**Background**

Cleaning contractors disinfect stadium stands, school grounds and large halls between events. Crews with back sprayers take hours and breathe the mist. The contractors want a disinfecting spray drone, a battery hexacopter that one person can take out of a van, fill and fly. The maker is a small integrator of working drones with its own machine shop.

**Goals**

- Carry 9.46 L of disinfectant, and lift a payload of 12.25 kg in all.
- Fly for 0.18 h (11 minutes) from take-off with a full tank, on 44.4 V and 3.3 kW.
- Spray at least 1.89 L/min in drops of 50 to 120 microns, which also reach the sides and undersides of seats and rails.
- Hold its height over steps and seats, sense obstacles all round, and show the pilot the view ahead.
- Fill from gallon jugs with a 38 mm neck, with the drone standing on its feet.

**Constraints**

- Mass: 13.15 kg with batteries, without liquid.
- Width in flight: at most 2.2 m, tip to tip.
- In the van: it stands on its own feet within 1.0 m of width and 0.9 m of height. One person gets it there without tools.
- Landing: touchdown at 1 m/s with the greatest payload.
- Environment: outdoors and indoors, in its own disinfectant mist; wiped down daily.
- Volume: 50 a year.
- Cost: under US$9,000 to build, batteries included.
- The maker can't lay up or cut carbon laminate. Its budget for moulds is small, and must go where nothing else will do.

**Design reasoning**

**What the loads come to**

I expect the craft to exceed its mass limit, because arms, plates and legs must be aluminium. I therefore size everything for 15.1 kg plus 12.25 kg of payload, or 27.3 kg. Each rotor then carries 27.3 × 9.81 / 6 = 45 N on average. I expect 107 N from a rotor at its peak, and give the structure 118 N. On the ground I allow a 100 N push down on an arm's end and a 50 N knock on the mast's top.

**Rotor size against width, time and floor**

Hover power falls as propellers grow. With 610 mm propellers, a full tank asks about 40 N of each rotor. The ideal power is 40 × 7.6 m/s = 300 W, and at 55% overall efficiency six rotors take 3.3 kW.

- With 450 mm propellers the craft would be handier, but would draw 3.3 × 610 / 450 = 4.5 kW. The packs hold 44.4 V × 14 Ah = 622 Wh, which would last about 8 minutes.
- The 2.2 m limit would allow about 690 mm and save 12% of the power. The arms would grow by 80 mm, and the folded discs would need legs about 70 mm longer, on a craft that is already heavy.

So the propellers are 610 mm and the motors stand 673 mm from the centre. That leaves nearly 60 mm between neighbouring tips.

**Arms that fold like an umbrella**

Arms that swing sideways would have to cross each other: the hinges are 180 mm apart and the arms 495 mm long. Arms that fold down stay in their own sectors, and thrust lifts each one against a solid bridge in its clevis. The lock only has to hold the arm up on the ground.

Full thrust puts 118 × 0.495 = 58 N·m on a hinge. Two hub plates 41 mm apart turn this into 1.4 kN in their own planes, so sheets of 1.5 and 1.2 mm will do. The arm is a 30 × 0.8 mm tube. At the mouth of its root it sees 118 × 405 / 522 = 92 MPa.

The fold pin is hardened stainless steel, 8 mm thick. A 6 mm lock bar, 25 mm from it, rides on the clevis's round rim and is sprung into tapered notches. One notch is for flight. Another holds the arms folded by 70 degrees, with the discs about 7 mm clear of the floor.

**Motors and blades**

A frameless outrunner of 180 rpm/V gives 0.053 N·m/A. Its rated 1.6 N·m takes 30 A, and its peak of 3 N·m takes 57 A from an 80 A controller. Average hover at the greatest payload needs 3 × 45 / 107 = 1.26 N·m. The rear rotors sit nearest the batteries and need about 1.4 N·m by estimate. Two 698 bearings carry the shaft; the upper one is bonded under a lip and takes the thrust.

The blades fold on hard-anodised sleeves. Twelve a craft make 600 a year, twisted, in two hands and matched in mass, so they earn injection moulds.

**Making fine drops at any flow**

With pressure nozzles, drop size changes with flow, and fine orifices clog. A spinning disc sets drop size mostly by its speed. At 12,000 rpm a 100 mm disc should give 3.8 / 1,257 × √(0.072 / 100) = 81 microns.

Two discs hang on folding tubes under the side rotors, 1.4 m apart, where the downwash carries the spray. Half of 1.89 L/min needs 0.0158 kg/s × 1,257 × 0.05² = 0.050 N·m, plus the seal's drag; the motor is rated at 0.065 N·m. An insulated ring at 5 kV lies 3.5 mm over each disc's rim and charges the drops, so that they are drawn to hidden surfaces. A stainless liner earths the liquid.

Each tube's pivot is clamped by disc springs. Their 750 N on two nylon faces gives about 2 N·m, against the 1 N·m that the level tube weighs.

**Tank between the legs**

A tank on the roof would raise the centre of mass and take the batteries' place. Under the hub it rests on two 16 × 1 mm cross rails. Half of 120 N at mid-span gives 60 × 238 / 4 / 166 = 21.5 MPa in each.

A one-piece polyethylene shell needs a mould, and a rotational one is the cheapest kind. The funnel floor drains to one outlet. The filler rises aft at 35 degrees until the middle of its mouth is past the hub's edge, and its 44 mm bore takes the jug's neck.

**Seeing the ground past the tank**

A radar altimeter hangs partly ahead of the nose and leans 5 degrees forward, so that tank and hoses stay out of its 30 degree beam. An optical-flow camera looks down from one of the side rails. Eight range sensors ring the top of a 20 mm mast, over the packs. The pilot's camera and the satellite receiver share a housing in front.

**Processes that suit fifty a year**

- Hub plates are laser-cut, as holes cost little there. Battery tray and tank bands are cut and bent.
- Clevises, pods and blade yokes are milled; pins, shafts and atomizer bodies are turned. Tubes are sawn and drilled in jigs, and the legs are bent.
- Covers, leg sockets, rail corners and sensor mounts are printed in nylon powder. This needs no moulds, and lets one piece hold screw seats, sockets and ribs.
- Pump, disc motors, the rotor motors' stators and magnet rings, controllers, sensors, packs and connectors are bought.

**Power, leads and hoses**

Two six-cell packs run in series through anti-spark plugs, with a 250 A fuse between them. All motors at peak take 285 A. The flight controller reads a current sensor and throttles back to 200 A after 10 s, so the fuse opens only on a short.

A heavy-copper board feeds six motor sockets. Leads pass each hinge through a foam bulkhead and run inside the arm. The liquid goes from the outlet through a strainer and a quick coupling to the pump on the tank's top, then to a tee and two 8 mm hoses along the side arms. Each disc's leads make a drip loop before they enter its tube.

**Assembly and service**

The supply is wired on the open lower plate. Finished arms are then screwed down and plugged in, and the roof and edge covers close the hub. The mast's foot is also the hatch over the controller and the small fuses. Cradle, legs and tank go on as one unit, and plumbing, drop tubes, packs and propellers follow. Four leg screws free the cradle once its hoses, the pump's leads and the flow camera's lead are undone.

**Check against the brief**

The model that follows still lacks the longer filler, stronger legs and stiffer radar bracket named below, which hold up its release.

- Payload 12.25 kg: to be tested. Expected peak thrust is 6 × 107 N, 2.4 times the weight.
- Tank 9.46 L: to be tested by filling; I estimate 11.6 L by the time the liquid covers the filler's lower end.
- 0.18 h at 3.3 kW: missed if the tank stays full, and to be tested when spraying. With a tank that stays full it takes 594 of 622 Wh, which leaves almost no reserve. The flight controller is set to land it after 0.8 × 622 = 498 Wh, or 0.15 h in that case. Spraying lightens the craft: 5 minutes at 3.3 kW and 5.8 empty at 1.6 kW take 430 Wh. If the buyer wants 0.18 h without spraying, the packs must grow to at least 594 / 0.8 = 743 Wh.
- Mass 13.15 kg: missed, at about 15.1 kg. This is the price of aluminium. Bought carbon tubes would save only part of the excess, so I ask the buyer: will 15.1 kg do?
- Flow, drop size and reach under seats: to be tested.
- Height holding, obstacle sensing and pilot's view: to be tested.
- Jug filling: missed. The 38 mm neck enters the 44 mm bore, but the hub's rear corner is only about 50 mm from the filler's axis, so a jug's shoulder may touch it or the battery plugs. The filler must grow until a jug clears both; its length has to be tried with the rear arms folded.
- Width in flight: met, 1.94 m of the 2.2 m allowed.
- Standing in the van: met, 0.90 m wide against 1.0 m and 0.81 m high against 0.9 m, by hand. The 7 mm under the discs asks for a flat floor.
- Touchdown at 1 m/s: to be tested. I estimate 225 MPa in the legs with skidding feet. A 10 cm drop on a slick floor would bend them. Their alloy yields at about 240 MPa, which is too little in hand for an estimate, so their 2 mm wall must grow. The cross rails' 21.5 MPa is at rest, and their share of the shock has yet to be worked out.
- Mist and wiping: to be tested. Most metals are anodised or stainless, most electronics in hub and pods are sealed, potted or coated, and the hub drains. A short on the power board could bring the craft down, so the board is coated, with its contacts masked. Range sensors, their hub, cameras and satellite receiver stand out in the mist, and are bought to IP65.
- Cost: not costed, so US$9,000 isn't shown. Parts, machine hours and moulds have to be priced before release. Printed covers, aluminium tube and moulds for only blades and tank serve it.

One more trade-off and one open fault remain. There is no stop button, so the pilot disarms by radio. That alone wouldn't protect someone who fills or plugs in, so a latching safety switch stands beside the pilot's camera. Until it is pressed, the flight controller holds rotors, discs, pump and charging supply off. A button left in from the last flight would protect nobody, so at each landing and each plugging-in the controller locks them again, until the switch is let out and pressed anew. It heeds the switch only on the ground, so that a loose lead can't stop the rotors in flight. A lost link on the ground stops them too. The radar's bracket may resonate near 90 Hz, which the rotors' blade rate reaches as the tank empties, and needs a shake test. Before that its ribs must be stiffened, to lift it well above the 123 Hz or so of hover at the greatest payload.

design.py (build123d, millimetres) builds the pieces and their assembly, and ends with product, the parts list, where each made piece names the folder of its shop programs. Its other words: bodies: what moves as one, the first standing still; joins: how the copies of a body hold; joints: a tree, each at 0 in the pose drawn; stops: copies that meet at the end of a range; springs: their two ends; cables: drawn only; order: each copy with the way it comes from, and how far; show: about six seconds of the product at work; carries: the load of its use; yearly: how many are made in a year; spec: the ratings, loads, sizes and flows of such a product; drives: what moves each axis; tools: tool points with their payload; balances: it walks, flies, swims or balances. Part 1 of 4:

FILE: design.py
"""Disinfecting hexacopter: six folding arms, a 9.46 L tank and two spinning-disc atomizers."""
import math

from build123d import *


# Threads and standard holes
PITCH = {2: 0.4, 2.5: 0.45, 3: 0.5, 4: 0.7, 5: 0.8}
CLEAR = {2: 2.4, 2.5: 2.9, 3: 3.4, 4: 4.5, 5: 5.3}
GRIP, SEAL_GRIP = 0.04, 0.2  # interference of bushes and plugs, and of rubber-cased seals
CLINCH_HOLE, TAPPING_PILOT, GROMMET_HOLE, LEAD_IN = 4.2, 2.3, 14, 0.5

# Hub
ARMS = 6
SHEET, ROOF_SHEET, THIN_SHEET = 1.5, 1.2, 1
BELLY_Z, HUB_GAP, HUB_FLAT = 503, 41, 205
FLOOR_Z = BELLY_Z + SHEET
ROOF_Z = FLOOR_Z + HUB_GAP
TOP_Z = ROOF_Z + ROOF_SHEET
HUB_TIP = HUB_FLAT / math.cos(math.pi / ARMS)
COVER_CORNER, COVER_ROOT, COVER_WALL = (HUB_FLAT, 59), (170, 21.5), 1.3  # along and across an arm
COVER_SCREW, COVER_HOLE, COVER_HOLE_D = (197, 62), (183, 35, 26), 5
ROOF_NOTCH = (166, 25)  # along and across a cover
POST_R, POST_D, POST_THREAD = 88, 6, 7
DRAIN_D, DRAINS = 4, [(196, 16), (196, -16), (220, 0)]
HATCH, HATCH_LAND, HATCH_T, HATCH_GAP, HATCH_SQUEEZE = (112, 76), 9, 1.5, 1, 0.5  # the way to the controller, the small fuses and the plugs

# Arm fold and its lock
DIHEDRAL, FOLD_RANGE = 5, 90
STAND_FOLD, STAND_NOTCH = 70, 27  # the arms latch here too, with their pods clear of the floor
PIVOT_R, PIVOT_UP, PIN_D = 180, 15, 8
CHEEK_IN, CHEEK_OUT, CHEEK_R, CHEEK_BACK, CHEEK_THREAD = 14.7, 20.7, 29.5, 29, 6
CHEEK_SCREWS, SOLE_SCREWS = ([(x, side * (CHEEK_IN + CHEEK_OUT) / 2) for x in (-24, front) for side in (1, -1)] for front in (12, -5))  # above, below
BRIDGE_UP, BRIDGE_FROM = 15, 14  # the bridge takes the thrust
CHEEK_POCKET, CHEEK_WELLS, WELL_D, CHEEK_WEB, LOBE_FROM, LOBE_ROUND = (18, 23), [(13, -7.5), (-1, 15.5)], 13, 1.2, 0.5, 3
BULKHEAD_T, BULKHEAD_SQUEEZE, PIN_BORE = 10, 1, (5, 40)
POWER_LANE, SIGNAL_LANE, DROP_LANE = (4, -8), (0, 9), (5.5, 6.5)  # across and up: where the leads pass the bulkhead
POWER_LEAD_D, SIGNAL_LEAD_D, PHASE_LEAD_D, DISC_LEADS_D, CHARGE_LEAD_D = 4, 2.5, 3.5, 3, 2
LOCK_AT, LOCK_TRAVEL, BAR_D, LOCK_SLOT = 25, 8, 6, 6.1
NOTCH_TAPER = 4  # each flank leads the bar in, and is too flat to push it out
KNOB_D, KNOB_L, KNOB_IN, KNOB_THREAD = 11, 8, 21, 7
SPRING_D, SPRING_WIRE, SPRING_COILS, SPRING_FREE, SPRING_L = 8, 0.8, 12, 33, 26  # pushes the bar with 5.6 N shut and 12 N open, at 500 MPa
SPRING_AT, SEAT_T, SEAT_SPOKE = LOCK_AT + BAR_D / 2, 1.5, 4
SLEEVE_D, TAIL_R, LUG_IN, LUG_OUT, LUG_END = 35, 14, 7.5, 13.5, 38
ROOT_SEAT, ROOT_END, ROOT_SCREW, ROOT_WAY_D, ROOT_BORE = 42, 90, 72, 22, 30.2
ROOT_SEAM, SEAM_GROOVE = 48, (1, 0.4)  # width and depth of the seams round sleeve and bell
LUG_HOLE_X, LUG_HOLE_D = 13.5, 11  # lightening
BUSH_D, BUSH_FLANGE, BUSH_FLANGE_D = 10, 1, 15
CLIP_T, CLIP_GROOVE, CLIP_BORE, CLIP_D = 0.7, 0.75, 6, 12  # DIN 6799 6, for 8 mm shafts

# Arm and pod; the pod's origin is where the rotor's axis crosses the arm's
ARM_L, TUBE_D, TUBE_WALL = 495, 30, 0.8
POD_R, POD_H, POD_DECK, POD_WALL, NECK_W, NECK_BLEND = 39, 7, 2.5, 1.6, 21, 25
POD_BACK, POD_SEAT, SLEEVE_END, POD_WAY_END, POD_WAY_D, POD_BORE = -104, -56, -46, -48, 24, 30.15
NOSE_X, NOSE_W, POD_CORNER, SLEEVE_FILLET, SHAFT_WAY_D = 51, 16, 3.2, 3, 15
DECK_WINDOW = (28, 11, 26.5)  # length, width and offset of the windows for air and the phase leads
EAR_END, EAR_W, SLIT_W, SLIT_END, POD_KEY = -88, 25, 1.5, -76, -66
CLAMP_SCREWS = [(x, y) for x in (-100, -92) for y in (21.7, -21.7)]
BELLY_SCREWS = [(x, y) for x in (21.5, -21.5) for y in (26, -26)]
BELLY_ROWS = [  # z, head radius, neck, nose length, nose width
    (-POD_H, POD_R, NECK_W, 49, NOSE_W), (-12.5, 36.5, 20, 48, 15.5), (-17.5, 29, 16.5, 46, 14), (-21, 17, 12, 42, 11.5)]
BELLY_WALL, BELLY_SEAT, BELLY_THREAD, KEEL_Z = 1.4, -10, 7, BELLY_ROWS[-1][0]
LOUVRES, KEEL_VENTS, LOUVRE_W, KEEL_VENT_L = [*range(-14, 15, 4), *range(-82, -53, 4)], range(18, 35, 4), 2, 14
NECK_FLUTE, NECK_FLUTE_SIZE = (-76, -58), (25, 2, 6)  # its cutter's end centres; diameter, depth and height
LAMP_X, LAMP_W, LAMP_TOP, LAMP_H, LAMP_CELL = 41, 28, 0, 16, 5
ESC_SIZE, ESC_LAND = (54, 32, 11), 2.5
LEAD_SLOT_X, LEAD_SLOT = -68, (20, 9)
SPINE_W, SPINE_TOP, BEAM_W, NUT_FLATS, NUT_H = 16, -11, 9, 7.4, 5  # the frame in a side belly
TUBE_START = ROOT_SEAT + SEAT_T
TUBE_L = ARM_L + POD_SEAT - TUBE_START

# Rotor motor, in the pod's frame
STATOR_D, STATOR_BORE, STATOR_H, STATOR_Z, SLOTS, POLES = 62, 26, 20, 13, 24, 28
STATOR_TOP = STATOR_Z + STATOR_H
BASE_D, BASE_LIP, BASE_PCD = 38, 1, 30
BEARING_D, BEARING_W, SHAFT_D, SHAFT_HEAD_D, SHAFT_HEAD_H, SHAFT_PRESS = 19, 6, 8, 11, 1.5, 0.03
BEARING_PLAY, PRELOAD_D, PRELOAD_BORE, PRELOAD_H, SHAFT_THREAD, SHAFT_DRILL = 0.02, 18.6, 15.6, 1.5, 10, 31
BELL_D, BELL_Z, BELL_TOP, BELL_WEB, BELL_BOSS_D, BELL_BOSS_Z, RING_D = 72, 8, 39, 1.5, 28, 42, 70
BELL_RECESS_D, BELL_HUB_D, BELL_HUB_Z, VENT_D, VENT_R, VENTS = 67, 24, 35, 12, 23.5, 8
MOTOR_SCREWS = [(BASE_PCD / 2 * math.cos(a), BASE_PCD / 2 * math.sin(a)) for a in map(math.radians, (45, 135, 225, 315))]

# Propeller: 610 mm, about 225 mm pitch
BLADE_PIVOT, YOKE_W, YOKE_Z, YOKE_T, STRAP_T, BLADE_T, BLADE_ROOT_R, BLADE_FOLD = 22, 22, 47, 3, 2.5, 8, 13, 91.5
WASHER_D, WASHER_T, WEB_GAP, STRAP_GAP, GATE_FLAT = 18, 1, 0.3, 0.2, 0.2
BLADE_EYE, EYE_PLAY, BLADE_SLEEVE_BORE, BLADE_WASHER_D = 10, 0.2, 5.1, 20  # the sleeve that a blade turns on
WAVE_D, WAVE_BORE, WAVE_T, WAVES, WAVE_SEAT, WAVE_PRESS = 15.9, 11.3, 0.25, 3, 1.3, 0.2
BLADE_BOSS_R, BLADE_RIM, BLADE_CORE_END, BLADE_CORE = 8.5, 2.7, 19, 2.5  # the root is cored inside its rim
BLADE_Z = YOKE_Z + YOKE_T + WASHER_T + BLADE_T / 2
STRAP_Z = BLADE_Z + BLADE_T / 2 + STRAP_GAP
WAVE_H = WAVE_SEAT + STRAP_GAP + WAVE_PRESS
BLADE_SLEEVE_L = WASHER_T + BLADE_T + STRAP_GAP
YOKE_SCREWS = [(x, y) for x in (6, -6) for y in (6, -6)]
BLADE_ROWS = [  # from the pivot: station, trailing edge, leading edge, pitch angle, thickness, edge thickness
    (13, -BLADE_ROOT_R, BLADE_ROOT_R, 0, BLADE_T, BLADE_T), (23, -15.5, 14, 5, 5.6, 4.6), (35, -21.5, 16.5, 12, 4.8, 2.6), (50, -28, 19, 17, 4.3, 1.4),
    (72, -32, 21, 18, 4.1, 1), (100, -31, 21, 16, 3.9, 1), (135, -28, 19, 13.5, 3.5, 1), (175, -23, 17, 11, 3.1, 1), (215, -18, 15, 9, 2.6, 1),
    (250, -14, 12, 8, 2.2, 1), (272, -11, 9, 7.5, 1.9, 1), (283, -7, 3, 7, 1.5, 1)]
CAMBER, TWIST_AT = 0.035, 0.5  # the sections are twisted about a line this far toward the leading edge
ROTOR_ANGLES = [85, 25, 158, 91, 94, 89]  # each propeller's angle from its arm

# Drop tube and atomizer; the origin is the fold's pivot
DROP_X, DROP_Z, DROP_D, DROP_WALL, DROP_LUG, DROP_FOLD, PLUG_D = -7, -48, 20, 0.8, 8, 90, 18.1
DROP_SCREWS, DROP_BASE = (-13, 13), (38, 20, 4)
DISH_D, DISH_BORE, DISH_T, DISH_H, DISH_PRESS, THRUST_T = 15, 5.2, 0.7, 0.85, 0.1, 1.2  # disc springs as fitted, and their steel washer
CASE_FOLD, MARK_D, SIGHT_Z, HEAD_BORE = 20, 2, 10.5, (14, 22)  # here the two tubes pass each other under the tank
DROP_TOP, DROP_END, HEAD_END, DROP_PINS, DROP_LEAD_Z, DROP_LEAD_D = -18, -316, -42, (-30, -282), -100, 9
CAN_D, CAN_PLUG, CAN_SHOULDER, CAN_END, CAN_BORE, CAN_ROOF, CAN_WAY = 56, -274, -332, -366, 36, -332, 11
CAN_GROOVES, CAN_GROOVE, CAN_THREAD = (-342, -354), (2, 1.2), 8  # their top edges; width and depth
CAN_CORES = (0, 20, 40, 60, 150, 240, 260, 280, 300)  # the angles of the blind holes that lighten its wall
LEAD_ANGLE, CHANNEL_R, CHANNEL_D, CHANNEL_TOP, NOTCH_END, NOTCH_W = 120, 20.5, 6, -334, 24, 14  # the leads' way past the motor's bell
EARTH_AT, CHARGE_HOLE_AT, CHARGE_HOLE_D, LUG_T = (19.5, 3.5), (21, -3.5), 2.5, 0.5  # along and across that way
SUMP_R, SUMP_ANGLE, SUMP_D, SMALL_THREAD = 14.5, 200, 3, 6  # the motor room's drain, on its low side
RING_WIRE_R, HOLDER_T, HOLDER_WALL, SPOKE_W, SPOKE_SCREW_R = 48, 1.5, 1, 5, 15  # the charging ring over the disc's rim
CONE_D, CONE_TIP_D, CONE_END, CONE_RIM, CONE_POCKET_D, CONE_POCKET = 60, 36, -386, 3, 30, 6
CONE_SCREW_R, CONE_SCREW_ANGLES, CONE_SEAT, SEAL_WASHER_T = 23, (90, 210, 330), 4, 0.5
FEED_D, FEED_OUT_R, NIPPLE_D, NIPPLE_TILT, NIPPLE_Z, NIPPLE_SEAT = 3, 11, 5, 40, -336, 8  # the liquid's way
LINER_D, LINER_L, LINER_IN = 3.5, 18, 2.5  # a stainless tube in it earths the liquid
SPIN_D, SPIN_H, SPIN_SHAFT, SPIN_SCREWS, SEAL_D, SEAL_H = 28, 26, 6, [(0, 10), (0, -10)], 12, 3
DISC_D, DISC_T, DISC_Z, DISC_HUB_D, DISC_HUB_H, DISC_KEY = 100, 2, -392, 12, 3, (5.6, 4)
DISC_GROOVES, GROOVE_W, GROOVE_H, GROOVE_FROM = 24, 2, 0.6, 14

# Legs and cradle
LEG_XY, LEG_D, LEG_WALL, LEG_TOP, KNEE_Z, KNEE_ANGLE, KNEE_R, FOOT_R = 130, 18, 2, 484, 157, 52, 72, 11
SHIN_L = (KNEE_Z - FOOT_R) / math.cos(math.radians(KNEE_ANGLE))
SOCKET_TOP_D, SOCKET_D, SOCKET_WAIST, SOCKET_END, SOCKET_PIN_Z, SOCKET_PIN_ANGLE, SOCKET_PCD = 36, 23, 440, 414, 421, 45, 23
RAIL_Z, RAIL_D, RAIL_WALL, RAIL_END, RAIL_PIN = 224, 16, 1, 11, 28
COLLAR_D, COLLAR_H, CORNER_D, CORNER_L, CORNER_BOSS, PRINT_PLAY = 25, 22, 21, 36, 17.5, 0.4
CORNER_BOSS_D, CORNER_FLAT, SOCKET_CORE = 9, 10, (14, 16)

# Tank and plumbing
TANK_W, TANK_L, TANK_TOP, TANK_SEAM, TANK_BOTTOM, TANK_R, TANK_WALL = 241, 280, 406, 340, 178, 14, 3
SEAM_W, SEAM_PROUD = 3, 0.8
TANK_LEAN, TANK_DRAFT, FUNNEL_ALONG, FUNNEL_ACROSS, FUNNEL_FLAT = 5, 1.5, 29.5, 32, 30
TANK_PROW, PROW_FLANK, PROW_DRAFT, FILL_TILT, FILL_L = 164, 177, 13, 35, 120  # the filler rises aft, until its mouth is clear of the hub
FILL_HOLE, FILL_BORE, FILL_SHANK, FILL_FLANGE = 50, 44, 48, 58  # its bore takes the 38 mm neck of a gallon jug
FILL_THREAD, FILL_PITCH, FILL_THREAD_L, FILL_RELIEF, FILL_GASKET_T, FILL_SQUEEZE = 56, 5.5, 12, 8.5, 4, 0.6  # two turns open it
OUTLET_HOLE, OUTLET_THREAD = 25, 45
NECK_FLANGE, NECK_H, NECK_PITCH, CAP_H, CAP_TOP, GASKET_T = 3, 19, 2, 18, 3, 1.5
CAP_D, OUTLET_CAP_D, OUTLET_BOSS_D, OUTLET_BOSS_H, VENT_HOLE = 68, 54, 34, 11, 1.5
HOSE_D, HOSE_BORE, BARB_L, BARB_BORE, RIDGE_L, RIDGE_H, BRANCH_D = 12, 8, 16, 5.5, 4, 0.4, 8
FLUTES, FLUTE_D, FLUTE_IN, FLUTE_L = 16, 8, 0.8, 12
BAND_Y, BAND_W, BAND_R, BAND_END, BAND_SET, BEND_R = 70, 16, 16, 11, 4, 2  # a band on each side of the funnel's point
PUMP_X, PUMP_Y, PUMP_L, PUMP_W, PUMP_AXIS = -8, 20, 123, 76, 22
PUMP_STUDS = [(x, y) for x in (31, -31) for y in (36, 92)]
STRAINER_AT, STRAINER_TILT, STRAINER_L, COUPLING_L = (15, -160, 183), -9, 70, 47
TEE_AT, TEE_L, TEE_LEG, TEE_TILT, TEE_BOSS, TEE_THREAD = (-14, -110, 480), 46, 16, 53, 15, 7.5
TIE_AT, TIE_TURN, TIE_T, TIE_W, TIE_HEAD = (225, 320), (180, 260), 1, 4, (5, 4)

# Mast, sensors and camera
MAST_D, MAST_WALL, MAST_TOP, MAST_PINS = 20, 1, 769, (31, 17)  # cross screws, from its lower and its upper end
MAST_FOOT_D, MAST_FOOT_H, MAST_RIB, MAST_RIB_H, MAST_PAD_D = 26, 42, 4, 28, 11
CUP_D, CUP_FLAT, CUP_H, FLANGE_D, FLANGE_T, CUP_SCREW_R = 32, 15, 22, 82, 3.5, 33
EYES, EYE_SIZE, EYE_R, CARRIER_FLAT, CARRIER_T, TOWER_HOLE = 8, (17, 29, 29), 51, 56, 9, (-30, -30)
HOUSING, HOUSING_Y, HOUSING_WALL, HOUSING_SCREWS = (94, 54, 53), -119, 1.6, [(x, y) for x in (41, -41) for y in (21, -21)]
CAMERA, CAMERA_Z, CAMERA_SET, PUCK_D, PUCK_H = 22, 42, 12, 68, 14
SWITCH_AT, SWITCH_D, SWITCH_L, SWITCH_HEAD, SWITCH_NUT = (31, 28), 12, 20, (15, 2), (14, 2.5)  # across and up, beside the camera; the head's diameter and the nut's flats, each with its height
RADAR, RADAR_SCREWS = (74, 56, 10), (-27, 27)
RADAR_Y, RADAR_Z, RADAR_TILT = -242, 487, 5  # its beam passes ahead of the tank and the suction line; how far forward it stands, and its lean
BRACKET_SCREWS, BRACKET_PEG, PEG_D, PEG_H = (-140, -210), -161, 3, 2.5  # along each of the radar bracket's two ribs
BRACKET_RIB, BRACKET_TAIL, BRACKET_BOSS_D, BRACKET_BOSS_H, NEST_WALL, NEST_H, NEST_WINDOW = 4, 10, 8, 10, 1.6, 2, 44
FLOW_EYE, FLOW_SET, MOUNT_W, MOUNT_FLOOR, MOUNT_UP = (14, 14, 5), 0.5, 18, 2, 6  # the flow camera hangs under the right side rail, clear of the tank
RADAR_LEAD, FLOW_LEAD, FLOW_LEAD_D = (12, -161), (140, 102), 2  # where the two sensors' leads leave the hub
LEG_TIE_Z, LEG_TIE_TURN, RAIL_TIE_Y, RAIL_TIE_TURN = (390, 280), 300, 55, 45  # the flow camera's lead runs down the right rear leg and along the rail

# Supply and avionics
PACK, PACK_Y, PACK_GAP = (236, 69, 56), 122, 2
TRAY_L, TRAY_W, TRAY_UP, TRAY_TAB, TRAY_TAB_H, PAD_T, BELT_X, BELT_W, BELT_T = 238, 140, 3.8, 50, 17, 4, 70, 20, 1.2
TRAY_SCREWS = [(100, -52), (-100, -52), (45, 36), (-45, 36)]
INLETS, INLET, INLET_UP, INLET_SCREWS, POLE_X = [(24, 226), (-24, 226)], (44, 30, 18), 13, (-26, -12), 11  # their mouths face aft
INLET_CUP, PLUG_NOSE, PLUG_L, MAIN_LEAD_D = 4, (40, 14, 14), 24, 8.5
MAIN_LEAD_Z = INLET_UP + INLET[2] / 2
BOARD_FLAT, BOARD_T, BOARD_UP, SOCKET_R = 66, 2.6, 8, 61
BOARD_SCREWS = [(x, y) for x in (46, -46) for y in (27, -27)]
BOARD_INLETS, BOARD_OUTPUTS, BOARD_SENSE = [(11, 50), (-11, 50)], [(x, -30) for x in (-21, -7, 7, 21)], (0, -64)
SOCKET_PINS_R, SOCKET_PITCH, SOCKET_PIN_HOLE = 56, 7.2, 2.7
TERMINAL_ROWS, TERMINAL_PITCH, TERMINAL_HOLE = 6, 2.54, 1.45  # the pins of the two M8 press-fit terminals
BOARD_Z = BELLY_Z + BOARD_UP
CONTROLLER, CONTROLLER_PAD, MODULE, MODULE_R = (72, 46, 16), 4, (44, 28, 12), 122
FUSE, FUSE_AT, FUSE_SCREW, FUSE_EAR = (56, 22, 28), (0, 174), 32, 6
SENSOR, SENSOR_AT = (22, 10, 33), (-31, 124)
ROOF_GROMMETS, FLOOR_GROMMET, AERIAL_HOLE = [(-66, -62), (66, -62), (0, HOUSING_Y)], (-45, 166), (31, 31)
GROMMET_BORE, GROMMET_PAIR = 3.5, 2

UP = (Align.CENTER, Align.CENTER, Align.MIN)
DOWN = (Align.CENTER, Align.CENTER, Align.MAX)


def polar(r, angle):
    return r * math.cos(math.radians(angle)), r * math.sin(math.radians(angle))


def turn(point, angle):
    c, s = polar(1, angle)
    return point[0] * c - point[1] * s, point[0] * s + point[1] * c


def facing(at, way):
    """A location whose z axis points that way."""
    return Plane(at, z_dir=way).location


def half_section(points):
    """The (r, z) outline of a turned piece, to revolve about z."""
    with BuildSketch(Plane.XZ) as section:
        with BuildLine():
            Polyline(*points, close=True)
        make_face()
    return section.sketch


class Bore(BasePartObject):
    """A plain hole that runs down from each location."""

    def __init__(self, d, depth):
        super().__init__(Solid.make_cylinder(d / 2, depth, Plane((0, 0, -depth))), mode=Mode.SUBTRACT)


class Socket(BasePartObject):
    """A bore with a lead-in chamfer, which runs down from each location."""

    def __init__(self, d, depth):
        hole = Solid.make_cylinder(d / 2, depth, Plane((0, 0, -depth))) + Solid.make_cone(d / 2, d / 2 + LEAD_IN, LEAD_IN, Plane((0, 0, -LEAD_IN)))
        super().__init__(hole, mode=Mode.SUBTRACT)


class TappedHole(BasePartObject):
    """A blind thread that runs down from each location, with two more pitches of its tap drill."""

    def __init__(self, d, depth):
        pilot = depth + 2 * PITCH[d]
        hole = Solid.make_cylinder(d / 2, depth, Plane((0, 0, -depth))) + Solid.make_cylinder((d - PITCH[d]) / 2, pilot, Plane((0, 0, -pilot)))
        super().__init__(hole, mode=Mode.SUBTRACT)


class Ridge(BasePartObject):
    """The barb at the end of a hose spigot that stands on each location."""

    def __init__(self):
        ridge = Solid.make_cone(HOSE_BORE / 2 + RIDGE_H, HOSE_BORE / 2, RIDGE_L, Plane((0, 0, BARB_L - RIDGE_L)))
        super().__init__(ridge - Solid.make_cylinder(BARB_BORE / 2, BARB_L))


ARM_ANGLES = [360 / ARMS * k for k in range(ARMS)]
COVER_ANGLES = [a + 180 / ARMS for a in ARM_ANGLES]
LEG_ANGLES = [45, 135, 225, 315]
LEG_R = LEG_XY * math.sqrt(2)
SOCKET_SCREWS = [polar(SOCKET_PCD / 2, a) for a in (0, 120, 240)]
CUP_SCREWS = [polar(CUP_SCREW_R, a) for a in (80, 200, 320)]
HINGE_HOLES, SOLE_HOLES = ([turn((PIVOT_R + x, y), a) for a in ARM_ANGLES for x, y in screws] for screws in (CHEEK_SCREWS, SOLE_SCREWS))
COVER_HOLES = [turn((COVER_SCREW[0], side * COVER_SCREW[1]), a) for a in ARM_ANGLES for side in (1, -1)]
POST_HOLES = [polar(POST_R, a) for a in COVER_ANGLES]
MAST_POSTS = [k for k, (x, _) in enumerate(POST_HOLES) if abs(x) > 1]  # the four that carry the mast's foot
MAST_HOLES = [POST_HOLES[k] for k in MAST_POSTS]
ROOF_POSTS = [p for p in POST_HOLES if p not in MAST_HOLES]
FUSE_HOLES = [(FUSE_AT[0] + side * FUSE_SCREW, FUSE_AT[1]) for side in (1, -1)]
LEG_HOLES = [turn((LEG_R + x, y), a) for a in LEG_ANGLES for x, y in SOCKET_SCREWS]
INLET_HOLES = [(x, y + back) for x, y in INLETS for back in INLET_SCREWS]
NOSE_HOLES, PEG_HOLES = [(x, y) for x in RADAR_SCREWS for y in BRACKET_SCREWS], [(x, BRACKET_PEG) for x in RADAR_SCREWS]
FLOOR_GROMMETS = [FLOOR_GROMMET, AERIAL_HOLE, RADAR_LEAD, FLOW_LEAD]
REAR = COVER_ANGLES.index(90)
HANG = math.radians(FOLD_RANGE - DIHEDRAL)
FOLD_STOP_R = PIVOT_R + (PIVOT_UP * math.cos(HANG) - TAIL_R) / math.sin(HANG)  # where a folded root meets the lower plate


def on_cover(point):
    """A point given along and across an arm, in the frame of the cover on its left."""
    return turn(point, -180 / ARMS)


# ---------------------------------------------------------------- hub

def make_lower_plate():
    with BuildPart() as plate:
        with BuildSketch():
            RegularPolygon(HUB_TIP, ARMS, rotation=180 / ARMS)
            notch = [(FOLD_STOP_R, LUG_OUT + 0.5), (PIVOT_R + LOBE_FROM, LUG_OUT + 0.5), (PIVOT_R + LOBE_FROM, CHEEK_OUT + 0.5),
                     (HUB_FLAT - 7, CHEEK_OUT + 0.5), (HUB_FLAT - 7, 32), (HUB_FLAT + 1, 40)]
            with PolarLocations(0, ARMS):
                Polygon(*[(x, -y) for x, y in notch], *notch[::-1], align=None, mode=Mode.SUBTRACT)
            with Locations(*SOLE_HOLES, *COVER_HOLES, *POST_HOLES, *FUSE_HOLES, *INLET_HOLES, TEE_AT[:2], *NOSE_HOLES, *PEG_HOLES):
                Circle(CLEAR[3] / 2, mode=Mode.SUBTRACT)
            with Locations(*LEG_HOLES):
                Circle(CLEAR[4] / 2, mode=Mode.SUBTRACT)
            with Locations(*BOARD_SCREWS):
                Circle(CLINCH_HOLE / 2, mode=Mode.SUBTRACT)
            with Locations(*[turn(p, a) for a in COVER_ANGLES for p in DRAINS]):
                Circle(DRAIN_D / 2, mode=Mode.SUBTRACT)
            with Locations(*FLOOR_GROMMETS):
                Circle(GROMMET_HOLE / 2, mode=Mode.SUBTRACT)
        extrude(amount=SHEET)
    return plate.part


def hatch_outline(margin):
    with BuildSketch() as outline:
        RectangleRounded(HATCH[0] + 2 * margin, HATCH[1] + 2 * margin, 12 + margin)
    return outline.sketch


def make_upper_plate():
    corner = on_cover((HUB_FLAT - 2, COVER_CORNER[1] - 1))
    notch = [corner, (ROOF_NOTCH[0], -ROOF_NOTCH[1]), ROOF_NOTCH, (corner[0], -corner[1])]
    with BuildPart() as plate:
        with BuildSketch() as outline:
            Polygon(*[turn(p, a) for a in COVER_ANGLES for p in notch], align=None)
            fillet(outline.vertices(), 2)
            with Locations(*HINGE_HOLES, *POST_HOLES, *[(x, HOUSING_Y + y) for x, y in HOUSING_SCREWS]):
                Circle(CLEAR[3] / 2, mode=Mode.SUBTRACT)
            with Locations(*[(x, PACK_Y + y) for x, y in TRAY_SCREWS]):
                Circle(CLINCH_HOLE / 2, mode=Mode.SUBTRACT)
            with Locations(*ROOF_GROMMETS):
                Circle(GROMMET_HOLE / 2, mode=Mode.SUBTRACT)
            add(hatch_outline(0), mode=Mode.SUBTRACT)
        extrude(amount=ROOF_SHEET)
    return plate.part


def make_hatch_seal():  # drawn at its free thickness
    with BuildPart() as seal:
        with BuildSketch():
            add(hatch_outline(HATCH_LAND - 1))
            add(hatch_outline(1), mode=Mode.SUBTRACT)
        extrude(amount=HATCH_GAP + HATCH_SQUEEZE)
    return seal.part


def make_edge_cover():
    (cx, cy), root = on_cover(COVER_CORNER), on_cover(COVER_ROOT)
    skin = [root, (cx, cy), (HUB_TIP, 0), (cx, -cy), (root[0], -root[1])]
    lid = [(cx, cy + 0.5), (HUB_TIP, 0), (cx, -cy - 0.5), (ROOF_NOTCH[0] + 1, ROOF_NOTCH[1] - 1), (ROOF_NOTCH[0] + 1, 1 - ROOF_NOTCH[1])]
    sx, sy = on_cover(COVER_SCREW)
    hx, hy = on_cover(COVER_HOLE[:2])
    with BuildSketch() as plan:
        Polygon(*skin, align=None)
        fillet(plan.vertices().sort_by(Axis.X)[2:], 3)
    with BuildPart() as cover:
        extrude(plan.sketch, HUB_GAP)
        with BuildSketch() as room:
            Polygon(*skin, align=None)
            offset(amount=-COVER_WALL, kind=Kind.INTERSECTION)
            with Locations((root[0], 0)):
                Rectangle(2 * COVER_WALL + 1, 2 * abs(root[1]) - 5.6)
        extrude(amount=HUB_GAP, mode=Mode.SUBTRACT)
        with BuildSketch(Plane.XY.offset(HUB_GAP - 1)):  # the ledge under the upper plate's notch
            add(plan.sketch)
            with Locations((ROOF_NOTCH[0] - 4, 0)):
                Rectangle(100, 124, align=(Align.MIN, Align.CENTER), mode=Mode.INTERSECT)
        extrude(amount=1)
        with BuildSketch(Plane.XY.offset(HUB_GAP)):
            Polygon(*lid, align=None)
            add(plan.sketch, mode=Mode.INTERSECT)
        extrude(amount=ROOF_SHEET)
        with BuildSketch(Plane.XY.offset(HUB_GAP - 1)):
            Polygon(*lid, align=None)
            offset(amount=-3, kind=Kind.INTERSECTION)
        extrude(amount=1, mode=Mode.SUBTRACT)
        with BuildSketch():  # screw bosses
            with Locations((sx + 1, sy), (sx + 1, -sy)):
                Circle(6)
            add(plan.sketch, mode=Mode.INTERSECT)
        extrude(amount=11)
        with Locations(*[facing((sx, y, 0), (0, 0, -1)) for y in (sy, -sy)]):
            Bore(TAPPING_PILOT, 11)
        with Locations(*[facing((hx, side * hy, COVER_HOLE[2]), (1, -1.5 * side, 0)) for side in (1, -1)]):  # aerial holes
            Cylinder(COVER_HOLE_D / 2, 10, mode=Mode.SUBTRACT)
    return cover.part


def make_inlet_cover():  # the rear cover slides over the two battery sockets
    with BuildPart() as cover:
        add(make_edge_cover())
        with Locations(*[(y, x, MAIN_LEAD_Z) for x, y in INLETS]):
            Box(2 * INLET[1], INLET[0] + 0.6, INLET[2] + 0.6, mode=Mode.SUBTRACT)
    return cover.part


def make_post():
    with BuildPart() as post:
        Cylinder(POST_D / 2, HUB_GAP, align=UP)
        with Locations((0, 0, HUB_GAP), facing((0, 0, 0), (0, 0, -1))):
            TappedHole(3, POST_THREAD)
    return post.part


# ---------------------------------------------------------------- arm fold

CHEEK_FRONT = math.sqrt(CHEEK_R**2 - PIVOT_UP**2)
CHEEK_TOP = HUB_GAP - PIVOT_UP


def lock_notch(seat):
    """Along the arm, from the fold pin; the bar's centre comes to rest at the seat."""
    (x, y), length = polar(LOCK_SLOT / 2, 90 + NOTCH_TAPER), 10
    flank = [(seat + x, y), (seat + x + length, y + length * math.tan(math.radians(NOTCH_TAPER)))]
    with BuildSketch() as notch:
        Polygon(*[(x, -y) for x, y in flank], *flank[::-1], align=None)
        with Locations((seat, 0)):
            Circle(LOCK_SLOT / 2)
    return notch.sketch


def cheek_side():
    """The bar rides on one round rim through the whole fold. It drops into a notch in flight, into another standing, and behind the rim's end in the case."""
    with BuildSketch(Plane.XZ) as cheek:
        Circle(CHEEK_R)
        with Locations(Rot(0, 0, DIHEDRAL - FOLD_RANGE) * Pos(LOCK_AT, LOCK_SLOT / 2) * Rot(0, 0, NOTCH_TAPER)):
            Rectangle(4 * CHEEK_R, 2 * CHEEK_R, align=(Align.CENTER, Align.MAX), mode=Mode.SUBTRACT)
        with Locations((-CHEEK_BACK, -PIVOT_UP)):
            Rectangle(CHEEK_BACK + CHEEK_FRONT, HUB_GAP, align=Align.MIN)
            Rectangle(2 * (CHEEK_BACK + CHEEK_R), 2 * HUB_GAP, align=(Align.MIN, Align.CENTER), mode=Mode.INTERSECT)
        fillet(cheek.vertices().sort_by_distance((CHEEK_FRONT, PIVOT_UP, 0))[0], 5.5)
        fillet(cheek.vertices().sort_by_distance((LOBE_FROM, -PIVOT_UP, 0))[0], LOBE_ROUND)
        add(lock_notch(LOCK_AT), rotation=DIHEDRAL, mode=Mode.SUBTRACT)
        add(lock_notch(STAND_NOTCH), rotation=DIHEDRAL - STAND_FOLD, mode=Mode.SUBTRACT)
        Circle(PIN_D / 2, mode=Mode.SUBTRACT)
    return cheek.sketch


def cheek_pockets():  # blind, and off the way from pin to bridge
    with BuildSketch(Plane.XZ) as pockets:
        with Locations((-CHEEK_BACK, HUB_GAP / 2 - PIVOT_UP)):
            RectangleRounded(2 * CHEEK_POCKET[0], CHEEK_POCKET[1], 6)
        with Locations(*CHEEK_WELLS):
            Circle(WELL_D / 2)
    return pockets.sketch


def make_clevis():
    with BuildPart() as clevis:
        extrude(cheek_side(), CHEEK_OUT, both=True)
        for side in (1, -1):
            extrude(Pos(0, side * CHEEK_OUT, 0) * cheek_pockets(), CHEEK_OUT - CHEEK_IN - CHEEK_WEB, (0, -side, 0), mode=Mode.SUBTRACT)
        with Locations((0, 0, BRIDGE_UP)):
            Box(100, 2 * CHEEK_IN, BRIDGE_UP + CHEEK_R, align=DOWN, mode=Mode.SUBTRACT)
        with BuildSketch(Plane.XY.offset(BRIDGE_UP)):
            with Locations((BRIDGE_FROM, 0)):
                RectangleRounded(60, 2 * CHEEK_IN, 5.5, align=(Align.MAX, Align.CENTER))
        extrude(amount=CHEEK_TOP - BRIDGE_UP, mode=Mode.SUBTRACT)
        with Locations(*[(x, y, CHEEK_TOP) for x, y in CHEEK_SCREWS], *[facing((x, y, -PIVOT_UP), (0, 0, -1)) for x, y in SOLE_SCREWS]):
            TappedHole(3, CHEEK_THREAD)
    return clevis.part


def bulkhead_ways(drop_leads):
    ways = [(POWER_LANE, POWER_LEAD_D), ((-POWER_LANE[0], POWER_LANE[1]), POWER_LEAD_D), (SIGNAL_LANE, SIGNAL_LEAD_D)]
    return ways + [((-DROP_LANE[0], DROP_LANE[1]), DISC_LEADS_D), (DROP_LANE, CHARGE_LEAD_D)] * drop_leads


def make_bulkhead(drop_leads=False):  # shuts the clevis's channel against spray; drawn at its free size, and slit for the leads with a knife
    with BuildPart() as bulkhead:
        with BuildSketch():
            with Locations((0, HUB_GAP / 2 - PIVOT_UP)):
                Rectangle(2 * CHEEK_IN + BULKHEAD_SQUEEZE, HUB_GAP + BULKHEAD_SQUEEZE)
            for lane, d in bulkhead_ways(drop_leads):
                with Locations(lane):
                    Circle(d / 2, mode=Mode.SUBTRACT)
        extrude(amount=BULKHEAD_T)
    return bulkhead.part


def make_side_bulkhead():
    return make_bulkhead(True)


ROOT_FLAT, SPOT_D = SLEEVE_D / 2 - 0.6, 8  # spot faces under the cross screw


def root_side():
    """The root from the side: a round tail, the face that lies against the bridge, and ramps up to the sleeve."""
    slope, rim, ramp = math.radians(DIHEDRAL), SLEEVE_D / 2 + 0.5, 28
    pad = [(x, (BRIDGE_UP - x * math.sin(slope)) / math.cos(slope)) for x in (8, ramp)]
    with BuildSketch(Plane.XZ) as side:
        with BuildLine():
            Polyline((0, TAIL_R), *pad, (LUG_END + 2, rim), (ROOT_END, rim), (ROOT_END, -rim), (LUG_END + 2, -rim), (ramp, -TAIL_R), (0, -TAIL_R))
            ThreePointArc((0, -TAIL_R), (-TAIL_R, 0), (0, TAIL_R))
        make_face()
        fillet(side.vertices().filter_by_position(Axis.X, ramp - 1, ramp + 1), 7)
        with Locations((LOCK_AT + LOCK_TRAVEL / 2, 0)):
            SlotCenterToCenter(LOCK_TRAVEL, LOCK_SLOT, mode=Mode.SUBTRACT)
        with Locations((LUG_HOLE_X, 0)):
            Circle(LUG_HOLE_D / 2, mode=Mode.SUBTRACT)
        Circle(BUSH_D / 2, mode=Mode.SUBTRACT)
    return side.sketch


def seam_groove(d):
    """The ring that a seam takes out of that diameter, from z = 0."""
    return make_ring(d + 1, d - 2 * SEAM_GROOVE[1], SEAM_GROOVE[0])


def make_arm_root():
    rim = SLEEVE_D / 2
    with BuildPart() as root:
        extrude(root_side(), SLEEVE_D, both=True)
        with Locations(facing((ROOT_END, 0, 0), (1, 0, 0))):
            Cylinder(rim, ROOT_END + TAIL_R + 1, align=DOWN, mode=Mode.INTERSECT)
            Socket(ROOT_BORE, ROOT_END - ROOT_SEAT)
            Bore(ROOT_WAY_D, ROOT_END - LUG_END + 0.5)
        with Locations(facing((ROOT_SEAM, 0, 0), (1, 0, 0))):
            add(seam_groove(SLEEVE_D), mode=Mode.SUBTRACT)
        with Locations((LUG_END, 0, 0)):
            Box(60, 2 * LUG_IN, 40, align=(Align.MAX, Align.CENTER, Align.CENTER), mode=Mode.SUBTRACT)
        with Locations((LUG_END, LUG_OUT + 5, 0), (LUG_END, -LUG_OUT - 5, 0)):
            Box(60, 10, 40, align=(Align.MAX, Align.CENTER, Align.CENTER), mode=Mode.SUBTRACT)
        with Locations(*[facing((ROOT_SCREW, side * (ROOT_FLAT + 2), 0), (0, side, 0)) for side in (1, -1)]):
            Bore(SPOT_D, 2)
            Bore(CLEAR[3], 8)
    return root.part


PIN_R, PIN_HEAD_R, PIN_HEAD_H, PIN_PLAY = PIN_D / 2 - 0.02, 6, 2, 0.2
PIN_CLIP = CHEEK_OUT + PIN_PLAY
PIN_END = PIN_CLIP + 2.4
PIN_GROOVES = [(PIN_D / 2 - 0.3, -CHEEK_OUT, 1.5), (CLIP_BORE / 2, PIN_CLIP, CLIP_GROOVE)]  # relief, clip


def make_fold_pin():  # hollow and hardened: full thrust bends it to about 350 MPa
    with BuildPart() as pin:
        revolve(half_section([(0, -CHEEK_OUT - PIN_HEAD_H), (PIN_HEAD_R, -CHEEK_OUT - PIN_HEAD_H), (PIN_HEAD_R, -CHEEK_OUT),
                              (PIN_R, -CHEEK_OUT), (PIN_R, PIN_END - 0.4), (PIN_R - 0.4, PIN_END), (0, PIN_END)]), Axis.Z)
        for r, z, w in PIN_GROOVES:
            revolve(half_section([(r, z), (PIN_D, z), (PIN_D, z + w), (r, z + w)]), Axis.Z, mode=Mode.SUBTRACT)
        with Locations(facing((0, 0, -CHEEK_OUT - PIN_HEAD_H), (0, 0, -1))):
            Bore(*PIN_BORE)
    return pin.part


RELIEF_D, RELIEF_W = 3, 1.5  # behind the M4 threads


def make_lock_bar():  # hardened, and plain between the cheeks: 100 N on the pod bend it to 340 MPa
    r = BAR_D / 2
    with BuildPart() as bar:
        revolve(half_section([(0, 0), (r, 0), (r, KNOB_IN), (RELIEF_D / 2, KNOB_IN),
                              (RELIEF_D / 2, KNOB_IN + RELIEF_W), (2, KNOB_IN + RELIEF_W), (2, KNOB_IN + KNOB_THREAD - 0.4),
                              (1.6, KNOB_IN + KNOB_THREAD), (0, KNOB_IN + KNOB_THREAD)]), Axis.Z)
        mirror(about=Plane.XY)
    return bar.part


KNOB_ROUND = 2


def make_lock_knob():
    with BuildPart() as knob:
        Cylinder(KNOB_D / 2, KNOB_L, align=UP)
        fillet(knob.edges().filter_by(GeomType.CIRCLE).sort_by(Axis.Z)[-1], KNOB_ROUND)
        Cylinder(2, KNOB_L, align=UP, mode=Mode.SUBTRACT)
    return knob.part


def make_ring(outer, bore, height):
    with BuildPart() as ring:
        with BuildSketch():
            Circle(outer / 2)
            Circle(bore / 2, mode=Mode.SUBTRACT)
        extrude(amount=height)
    return ring.part


def make_lock_spring():
    return make_ring(SPRING_D, SPRING_D - 2 * SPRING_WIRE, SPRING_L)


def make_spring_seat():  # z = 0 is the root's shoulder; the leads pass above and below its two spokes
    mouth, floor, bore = SPRING_AT + LOCK_TRAVEL + 1 - ROOT_SEAT, SPRING_AT + SPRING_L - ROOT_SEAT, SPRING_D + 0.5
    with BuildPart() as seat:
        add(make_ring(ROOT_BORE - PRINT_PLAY, ROOT_WAY_D, SEAT_T))
        Box(SEAT_SPOKE, ROOT_WAY_D + 1, SEAT_T, align=UP)
        with Locations((0, 0, mouth)):
            Cylinder(bore / 2 + 1.2, floor + SEAT_T - mouth, align=UP)
        with Locations(facing((0, 0, mouth), (0, 0, -1))):
            Bore(bore, floor - mouth)
            Bore(SPRING_D / 2, floor + SEAT_T - mouth)
    return seat.part


def make_bush():
    seat = (BUSH_D + GRIP) / 2
    with BuildPart() as bush:
        revolve(half_section([(PIN_D / 2 + 0.01, LUG_IN - LUG_OUT), (seat, LUG_IN - LUG_OUT), (seat, 0),
                              (BUSH_FLANGE_D / 2, 0), (BUSH_FLANGE_D / 2, BUSH_FLANGE), (PIN_D / 2 + 0.01, BUSH_FLANGE)]), Axis.Z)
    return bush.part


def make_tube(d, wall, length, cross_holes=()):
    """A tube along z from 0, with M3 cross holes along x."""
    with BuildPart() as tube:
        with BuildSketch():
            Circle(d / 2)
            Circle(d / 2 - wall, mode=Mode.SUBTRACT)
        extrude(amount=length)
        with Locations(*[facing((d, 0, z), (1, 0, 0)) for z in cross_holes]):
            Bore(CLEAR[3], 2 * d)
    return tube.part


TUBE_HOLES = [ROOT_SCREW - TUBE_START, ARM_L + POD_KEY - TUBE_START]


def make_arm_tube():
    return make_tube(TUBE_D, TUBE_WALL, TUBE_L, TUBE_HOLES)


# ---------------------------------------------------------------- pod

def pod_plan(z, head, neck, nose_x, nose_w, back=EAR_END):
    """The pod from above: a neck that blends into the round head, and a nose for the lamp."""
    centre = Vector(-math.sqrt((head + NECK_BLEND) ** 2 - (neck + NECK_BLEND) ** 2), neck + NECK_BLEND)
    blend = centre * (head / (head + NECK_BLEND))
    cheek = polar(head, math.degrees(math.atan2(nose_w, nose_x) + math.acos(head / math.hypot(nose_x, nose_w))))
    with BuildSketch(Plane.XY.offset(z)) as plan:
        with BuildLine():
            for s in (1, -1):
                Line((back, s * neck), (centre.X, s * neck))
                RadiusArc((centre.X, s * neck), (blend.X, s * blend.Y), -s * NECK_BLEND)
                RadiusArc((blend.X, s * blend.Y), (cheek[0], s * cheek[1]), s * head)
                Line((cheek[0], s * cheek[1]), (nose_x, s * nose_w))
            Line((nose_x, nose_w), (nose_x, -nose_w))
            Line((back, neck), (back, -neck))
        make_face()
    return plan.sketch


def pod_outline():
    with BuildSketch() as plan:
        add(pod_plan(0, POD_R, NECK_W, NOSE_X, NOSE_W))
        with Locations((POD_BACK, 0)):
            Rectangle(EAR_END - POD_BACK, 2 * EAR_W, align=(Align.MIN, Align.CENTER))
        fillet([v for v in plan.vertices() if v.X > NOSE_X - 1 or (abs(v.X - EAR_END) < 0.1 and abs(v.Y) < EAR_W - 1)], POD_CORNER)
    return plan.sketch


def sleeve_section():
    with BuildSketch() as sleeve:
        Circle(SLEEVE_D / 2)
        Rectangle(2 * NECK_W - 1, 2 * POD_H)
        fillet([v for v in sleeve.vertices() if abs(v.X) < SLEEVE_D / 2], SLEEVE_FILLET)
    return sleeve.sketch


def pod_bay():  # the controller's room
    with BuildSketch() as bay:
        add(pod_plan(0, POD_R - POD_WALL, NECK_W - POD_WALL, LAMP_X - POD_WALL, NOSE_W + 1, POD_SEAT + 4))
        with Locations(*BELLY_SCREWS):
            Circle(4, mode=Mode.SUBTRACT)
        offset(amount=-POD_CORNER)
        offset(amount=POD_CORNER)  # rounds every corner for the cutter
    return bay.sketch


def deck_windows():
    with BuildSketch() as windows:
        with Locations((0, DECK_WINDOW[2]), (0, -DECK_WINDOW[2])):
            SlotOverall(*DECK_WINDOW[:2])
    return windows.sketch


FLUTE_FLOOR = NECK_W - NECK_FLUTE_SIZE[1]
FLUTE_CENTRE = FLUTE_FLOOR + NECK_FLUTE_SIZE[0] / 2


def make_pod():
    with BuildPart() as pod:
        extrude(pod_outline(), POD_H, both=True)
        extrude(Plane.YZ.offset(POD_BACK) * sleeve_section(), SLEEVE_END - POD_BACK, (1, 0, 0))
        extrude(Plane.XY.offset(POD_H - POD_DECK) * pod_bay(), SLEEVE_D, (0, 0, -1), mode=Mode.SUBTRACT)
        extrude(deck_windows(), POD_H, (0, 0, 1), mode=Mode.SUBTRACT)
        with Locations((LAMP_X, 0, LAMP_TOP)):
            Box(30, 60, 20, align=(Align.MIN, Align.CENTER, Align.MAX), mode=Mode.SUBTRACT)
        with Locations(facing((POD_BACK, 0, 0), (-1, 0, 0))):  # socket for a 30 mm arm tube
            Socket(POD_BORE, POD_SEAT - POD_BACK)
            Bore(POD_WAY_D, POD_WAY_END - POD_BACK)
        with Locations((SLIT_END, 0, 0)):
            Box(40, 60, SLIT_W, align=(Align.MAX, Align.CENTER, Align.CENTER), mode=Mode.SUBTRACT)
        with BuildSketch():  # a flute along each side of the neck
            with Locations(*[(sum(NECK_FLUTE) / 2, side * FLUTE_CENTRE) for side in (1, -1)]):
                SlotCenterToCenter(NECK_FLUTE[1] - NECK_FLUTE[0], NECK_FLUTE_SIZE[0])
        extrude(amount=NECK_FLUTE_SIZE[2] / 2, both=True, mode=Mode.SUBTRACT)
        with Locations(*[(x, y, POD_H) for x, y in CLAMP_SCREWS]):
            Bore(CLEAR[3], POD_H)
            Bore(3, 2 * POD_H)
        with Locations(*[(x, y, POD_H) for x, y in MOTOR_SCREWS]):
            Bore(CLEAR[3], POD_H)
        with Locations((0, 0, POD_H)):
            Bore(SHAFT_WAY_D, POD_H)
        with Locations(*[facing((x, y, -POD_H), (0, 0, -1)) for x, y in BELLY_SCREWS]):
            TappedHole(3, BELLY_THREAD)
        with Locations(facing((POD_KEY, NECK_W, 0), (0, 1, 0))):  # this screw's tip stands in the tube, and keeps the rotor upright
            Bore(3, NECK_W)
    return pod.part


BELLY_BACK = EAR_END + 0.3


def belly_skin():
    with BuildPart() as skin:
        loft([pod_plan(*row, BELLY_BACK) for row in BELLY_ROWS])
    return skin.part

def belly_frame():  # leads the drop tube's loads to the four screws, under the speed controller
    span, seat = BELLY_SCREWS[0]
    with BuildPart() as frame:
        with Locations((0, 0, KEEL_Z + 0.5)):
            Box(2 * span + BEAM_W, SPINE_W, SPINE_TOP - KEEL_Z - 0.5, align=UP)
            with Locations((span, 0), (-span, 0)):
                Box(BEAM_W, 2 * seat, -POD_H - KEEL_Z - 1, align=UP)
        with Locations((0, 0, SPINE_TOP)):
            Box(2 * POD_R, ESC_SIZE[1] + 2, POD_H, align=UP, mode=Mode.SUBTRACT)
        add(belly_skin(), mode=Mode.INTERSECT)
    return frame.part


def make_belly(carries_drop):
    back = BELLY_BACK
    inner = [pod_plan(z + lift, head - BELLY_WALL * k, neck - BELLY_WALL, x - BELLY_WALL, w - BELLY_WALL, back + BELLY_WALL)
             for (z, head, neck, x, w), lift, k in zip(BELLY_ROWS, (0.01, 0.3, 1, BELLY_WALL), (1, 1, 0.8, 0.4))]
    with BuildPart() as belly:
        add(belly_skin())
        with Locations(*[((back + LAMP_X) / 2, y, KEEL_Z - 1.2) for y in (11.2, -11.2)]):  # keel ribs
            Box(LAMP_X - back - 6, 2, 3, align=UP)
        loft(inner, mode=Mode.SUBTRACT)
        with Locations(*[(x, y, -POD_H) for x, y in BELLY_SCREWS]):  # bosses
            Cylinder(4.4, 7, align=DOWN)
        if carries_drop:
            add(belly_frame())
            with Locations(*[(DROP_X + x, 0, SPINE_TOP) for x in DROP_SCREWS]):
                Bore(CLEAR[4], SPINE_TOP - KEEL_Z)
            with BuildSketch(Plane.XY.offset(SPINE_TOP)):  # pockets for two M4 nuts
                with Locations(*[(DROP_X + x, 0) for x in DROP_SCREWS]):
                    RegularPolygon(NUT_FLATS / 2, 6, major_radius=False)
            extrude(amount=-NUT_H, mode=Mode.SUBTRACT)
            with BuildSketch(Plane.XY.offset(KEEL_Z)):  # the atomizer's leads leave here
                with Locations((LEAD_SLOT_X, 0)):
                    SlotOverall(*LEAD_SLOT, rotation=90)
            extrude(amount=3, both=True, mode=Mode.SUBTRACT)
        with Locations(*[(x, y, BELLY_SEAT) for x, y in BELLY_SCREWS]):
            Bore(6.4, 20)
            Cylinder(CLEAR[3] / 2, 10, mode=Mode.SUBTRACT)
        with Locations(*[(x, side * (39 if x > SLEEVE_END else 34), -10.5) for x in LOUVRES for side in (1, -1)]):
            Box(LOUVRE_W, 40, 14, align=DOWN, mode=Mode.SUBTRACT)
        with Locations(*[(x, 0, KEEL_Z) for x in KEEL_VENTS if not carries_drop or x > BELLY_SCREWS[0][0] + BEAM_W / 2 + LOUVRE_W]):
            Box(LOUVRE_W, KEEL_VENT_L, 6, mode=Mode.SUBTRACT)
        with Locations(facing((POD_BACK, 0, 0), (-1, 0, 0))):
            Bore(SLEEVE_D + 0.8, 30)
        with Locations((POD_BACK, 0, 0)):
            Box(60, 2 * (NECK_W - 1.8), 2 * POD_H + 5, mode=Mode.SUBTRACT)
        with Locations((LAMP_X - 0.3, 0, LAMP_TOP - LAMP_H - 0.3)):
            Box(20, 50, 20, align=(Align.MIN, Align.CENTER, Align.MIN), mode=Mode.SUBTRACT)
    return belly.part


def make_pod_belly():
    return make_belly(False)


def make_side_belly():
    return make_belly(True)


def make_lamp():
    with BuildPart() as lamp:
        Box(NOSE_X - LAMP_X - 0.5, LAMP_W, LAMP_H, align=(Align.MIN, Align.CENTER, Align.MAX))
        chamfer(lamp.faces().sort_by(Axis.X)[-1].edges(), 2.5)
        with Locations(*[facing((NOSE_X - LAMP_X - 0.5, side * LAMP_CELL, 1.5 - LAMP_H / 2), (1, 0, 0)) for side in (1, -1)]):  # the diodes' cells
            Bore(LAMP_CELL, 1)
    return lamp.part


def make_speed_controller():
    length, width, height = ESC_SIZE
    with BuildPart() as esc:
        Box(length, width, height + ESC_LAND, align=DOWN)
        fillet(esc.edges().filter_by(Axis.Z), 3)
        Box(BASE_PCD, width, ESC_LAND, align=DOWN, mode=Mode.SUBTRACT)
    return esc.part


# ---------------------------------------------------------------- rotor motor and propeller

BASE_BOSS_R = STATOR_BORE / 2 - 0.02
BASE_TOP = STATOR_TOP + BASE_LIP


def make_motor_base():  # bored for two 698 bearings: the upper one is bonded under the lip and takes the thrust, the lower one slides on its preload spring
    bore = (BEARING_D + BEARING_PLAY) / 2
    with BuildPart() as base:
        revolve(half_section([(bore + 0.3, POD_H), (BASE_D / 2, POD_H), (BASE_D / 2, STATOR_Z), (BASE_BOSS_R, STATOR_Z),
                              (BASE_BOSS_R, BASE_TOP - 0.5), (BASE_BOSS_R - 0.5, BASE_TOP),
                              (BEARING_D / 2 - 1, BASE_TOP), (BEARING_D / 2 - 1, STATOR_TOP), (bore, STATOR_TOP), (bore, POD_H + 0.3)]), Axis.Z)
        with Locations(*[(x, y, STATOR_Z) for x, y in MOTOR_SCREWS]):
            Bore(3, STATOR_Z - POD_H)
    return base.part


LOWER_BEARING_Z = POD_H + PRELOAD_H
SPACER_L, SPACER_D, SPACER_BORE = STATOR_TOP - LOWER_BEARING_Z - 2 * BEARING_W, SHAFT_HEAD_D, SHAFT_D + 0.1


def make_bearing_spacer():  # between the inner rings, which the shaft's screw clamps against the bell
    return make_ring(SPACER_D, SPACER_BORE, SPACER_L)


def make_stator():
    with BuildPart() as stator:
        with BuildSketch():
            Circle(STATOR_D / 2)
            Circle(STATOR_D / 2 - 1.2, mode=Mode.SUBTRACT)
            with PolarLocations(STATOR_D / 2, SLOTS, start_angle=180 / SLOTS):
                Rectangle(4, 1.8, mode=Mode.SUBTRACT)
            with PolarLocations(24.3, SLOTS):
                Rectangle(12, 2.8)
            Circle(BASE_D / 2)
            Circle(STATOR_BORE / 2, mode=Mode.SUBTRACT)
        extrude(amount=STATOR_H)
        with BuildSketch(Plane.XY.offset(-3)):  # the coils
            with PolarLocations(0, SLOTS):
                Polygon((20, -2.3), (29, -3.4), (29, 3.4), (20, 2.3), align=None)
        extrude(amount=STATOR_H + 6)
    return stator.part


def make_magnet_ring():
    with BuildPart() as ring:
        with BuildSketch():
            Circle(RING_D / 2)
            Circle(RING_D / 2 - 1.5, mode=Mode.SUBTRACT)
            with PolarLocations(STATOR_D / 2 + 0.4, POLES):
                Rectangle(2.4, 5.8, align=(Align.MIN, Align.CENTER))
        extrude(amount=STATOR_H)
    return ring.part


BELL_BORE, BELL_CHAMFER, BELL_LEAD_IN, BELL_SEAM = RING_D + 0.05, 1.5, 0.3, STATOR_TOP + 1


def make_bell():  # balanced with its magnet ring and shaft to grade G6.3, by epoxy putty in the recess
    roof = BELL_TOP - BELL_WEB
    with BuildPart() as bell:
        revolve(half_section([(BELL_BORE / 2, BELL_Z + BELL_LEAD_IN), (BELL_BORE / 2 + BELL_LEAD_IN, BELL_Z), (BELL_D / 2, BELL_Z), (BELL_D / 2, BELL_TOP - BELL_CHAMFER),
                              (BELL_D / 2 - BELL_CHAMFER, BELL_TOP), (BELL_BOSS_D / 2, BELL_TOP), (BELL_BOSS_D / 2, BELL_BOSS_Z),
                              (SHAFT_D / 2, BELL_BOSS_Z), (SHAFT_D / 2, STATOR_TOP), (SHAFT_HEAD_D / 2, STATOR_TOP), (SHAFT_HEAD_D / 2, BELL_HUB_Z),
                              (BELL_HUB_D / 2, BELL_HUB_Z), (BELL_HUB_D / 2, roof),
                              (BELL_RECESS_D / 2, roof), (BELL_RECESS_D / 2, STATOR_TOP), (BELL_BORE / 2, STATOR_TOP)]), Axis.Z)
        with Locations((0, 0, BELL_SEAM)):
            add(seam_groove(BELL_D), mode=Mode.SUBTRACT)
        with Locations((0, 0, BELL_TOP)), PolarLocations(VENT_R, VENTS):
            Bore(VENT_D, BELL_WEB)
        with Locations(*[(x, y, BELL_BOSS_Z) for x, y in YOKE_SCREWS]):
            Bore(3, BELL_BOSS_Z - BELL_HUB_Z)
    return bell.part


SHAFT_END, SHAFT_PILOT_R = LOWER_BEARING_Z + 0.5, SHAFT_HEAD_D / 2 - 0.03  # it ends inside the lower bearing
JOURNAL_D, SEAT_D = SHAFT_D + 0.005, SHAFT_D + SHAFT_PRESS  # k5 for two 698 bearings, and the press fit in the bell
SHAFT_GROOVES = [(SHAFT_D / 2 - 0.3, z, 1) for z in (STATOR_TOP, BELL_BOSS_Z - 1)]  # reliefs


def make_rotor_shaft():
    r, seat = JOURNAL_D / 2, SEAT_D / 2
    with BuildPart() as shaft:
        revolve(half_section([(0, SHAFT_END), (r - 0.4, SHAFT_END), (r, SHAFT_END + 0.4), (r, STATOR_TOP), (seat, STATOR_TOP), (seat, BELL_BOSS_Z),
                              (SHAFT_PILOT_R, BELL_BOSS_Z), (SHAFT_PILOT_R, BELL_BOSS_Z + SHAFT_HEAD_H), (0, BELL_BOSS_Z + SHAFT_HEAD_H)]), Axis.Z)
        for floor, z, w in SHAFT_GROOVES:
            revolve(half_section([(floor, z), (SHAFT_D, z), (SHAFT_D, z + w), (floor, z + w)]), Axis.Z, mode=Mode.SUBTRACT)
        with Locations(facing((0, 0, SHAFT_END), (0, 0, -1))):
            Bore(5, SHAFT_THREAD)
            Bore(5 - PITCH[5], SHAFT_DRILL)
    return shaft.part


def yoke_plan():
    with BuildSketch() as plan:
        SlotCenterToCenter(2 * BLADE_PIVOT, YOKE_W)
        with Locations((BLADE_PIVOT, 0), (-BLADE_PIVOT, 0)):
            Circle(CLEAR[5] / 2, mode=Mode.SUBTRACT)
    return plan.sketch


def make_blade_yoke():
    with BuildPart() as yoke:
        with BuildSketch(Plane.XY.offset(YOKE_Z)):
            add(yoke_plan())
        extrude(amount=YOKE_T)
        with Locations((0, 0, YOKE_Z + YOKE_T)):  # the web that stops the folded blades
            Box(2 * (BLADE_PIVOT - BLADE_ROOT_R - WEB_GAP), YOKE_W, STRAP_Z - YOKE_Z - YOKE_T, align=UP)
        with BuildSketch(Plane.XY.offset(BELL_BOSS_Z)):
            RectangleRounded(YOKE_W, YOKE_W, 5)
        extrude(amount=YOKE_Z - BELL_BOSS_Z)
        with Locations((0, 0, STRAP_Z)):
            Bore(SHAFT_HEAD_D, STRAP_Z)
        with Locations(*[(x, y, STRAP_Z) for x, y in YOKE_SCREWS]):
            Bore(CLEAR[3], STRAP_Z)
    return yoke.part


def make_blade_strap():
    with BuildPart() as strap:
        with BuildSketch():
            add(yoke_plan())
            with Locations(*YOKE_SCREWS):
                Circle(CLEAR[3] / 2, mode=Mode.SUBTRACT)
        extrude(amount=STRAP_T)
    return strap.part


def make_blade_sleeve():  # its screw clamps it between yoke and strap with 4 N m, and leaves the blade free
    return make_ring(BLADE_EYE - EYE_PLAY, BLADE_SLEEVE_BORE, BLADE_SLEEVE_L)
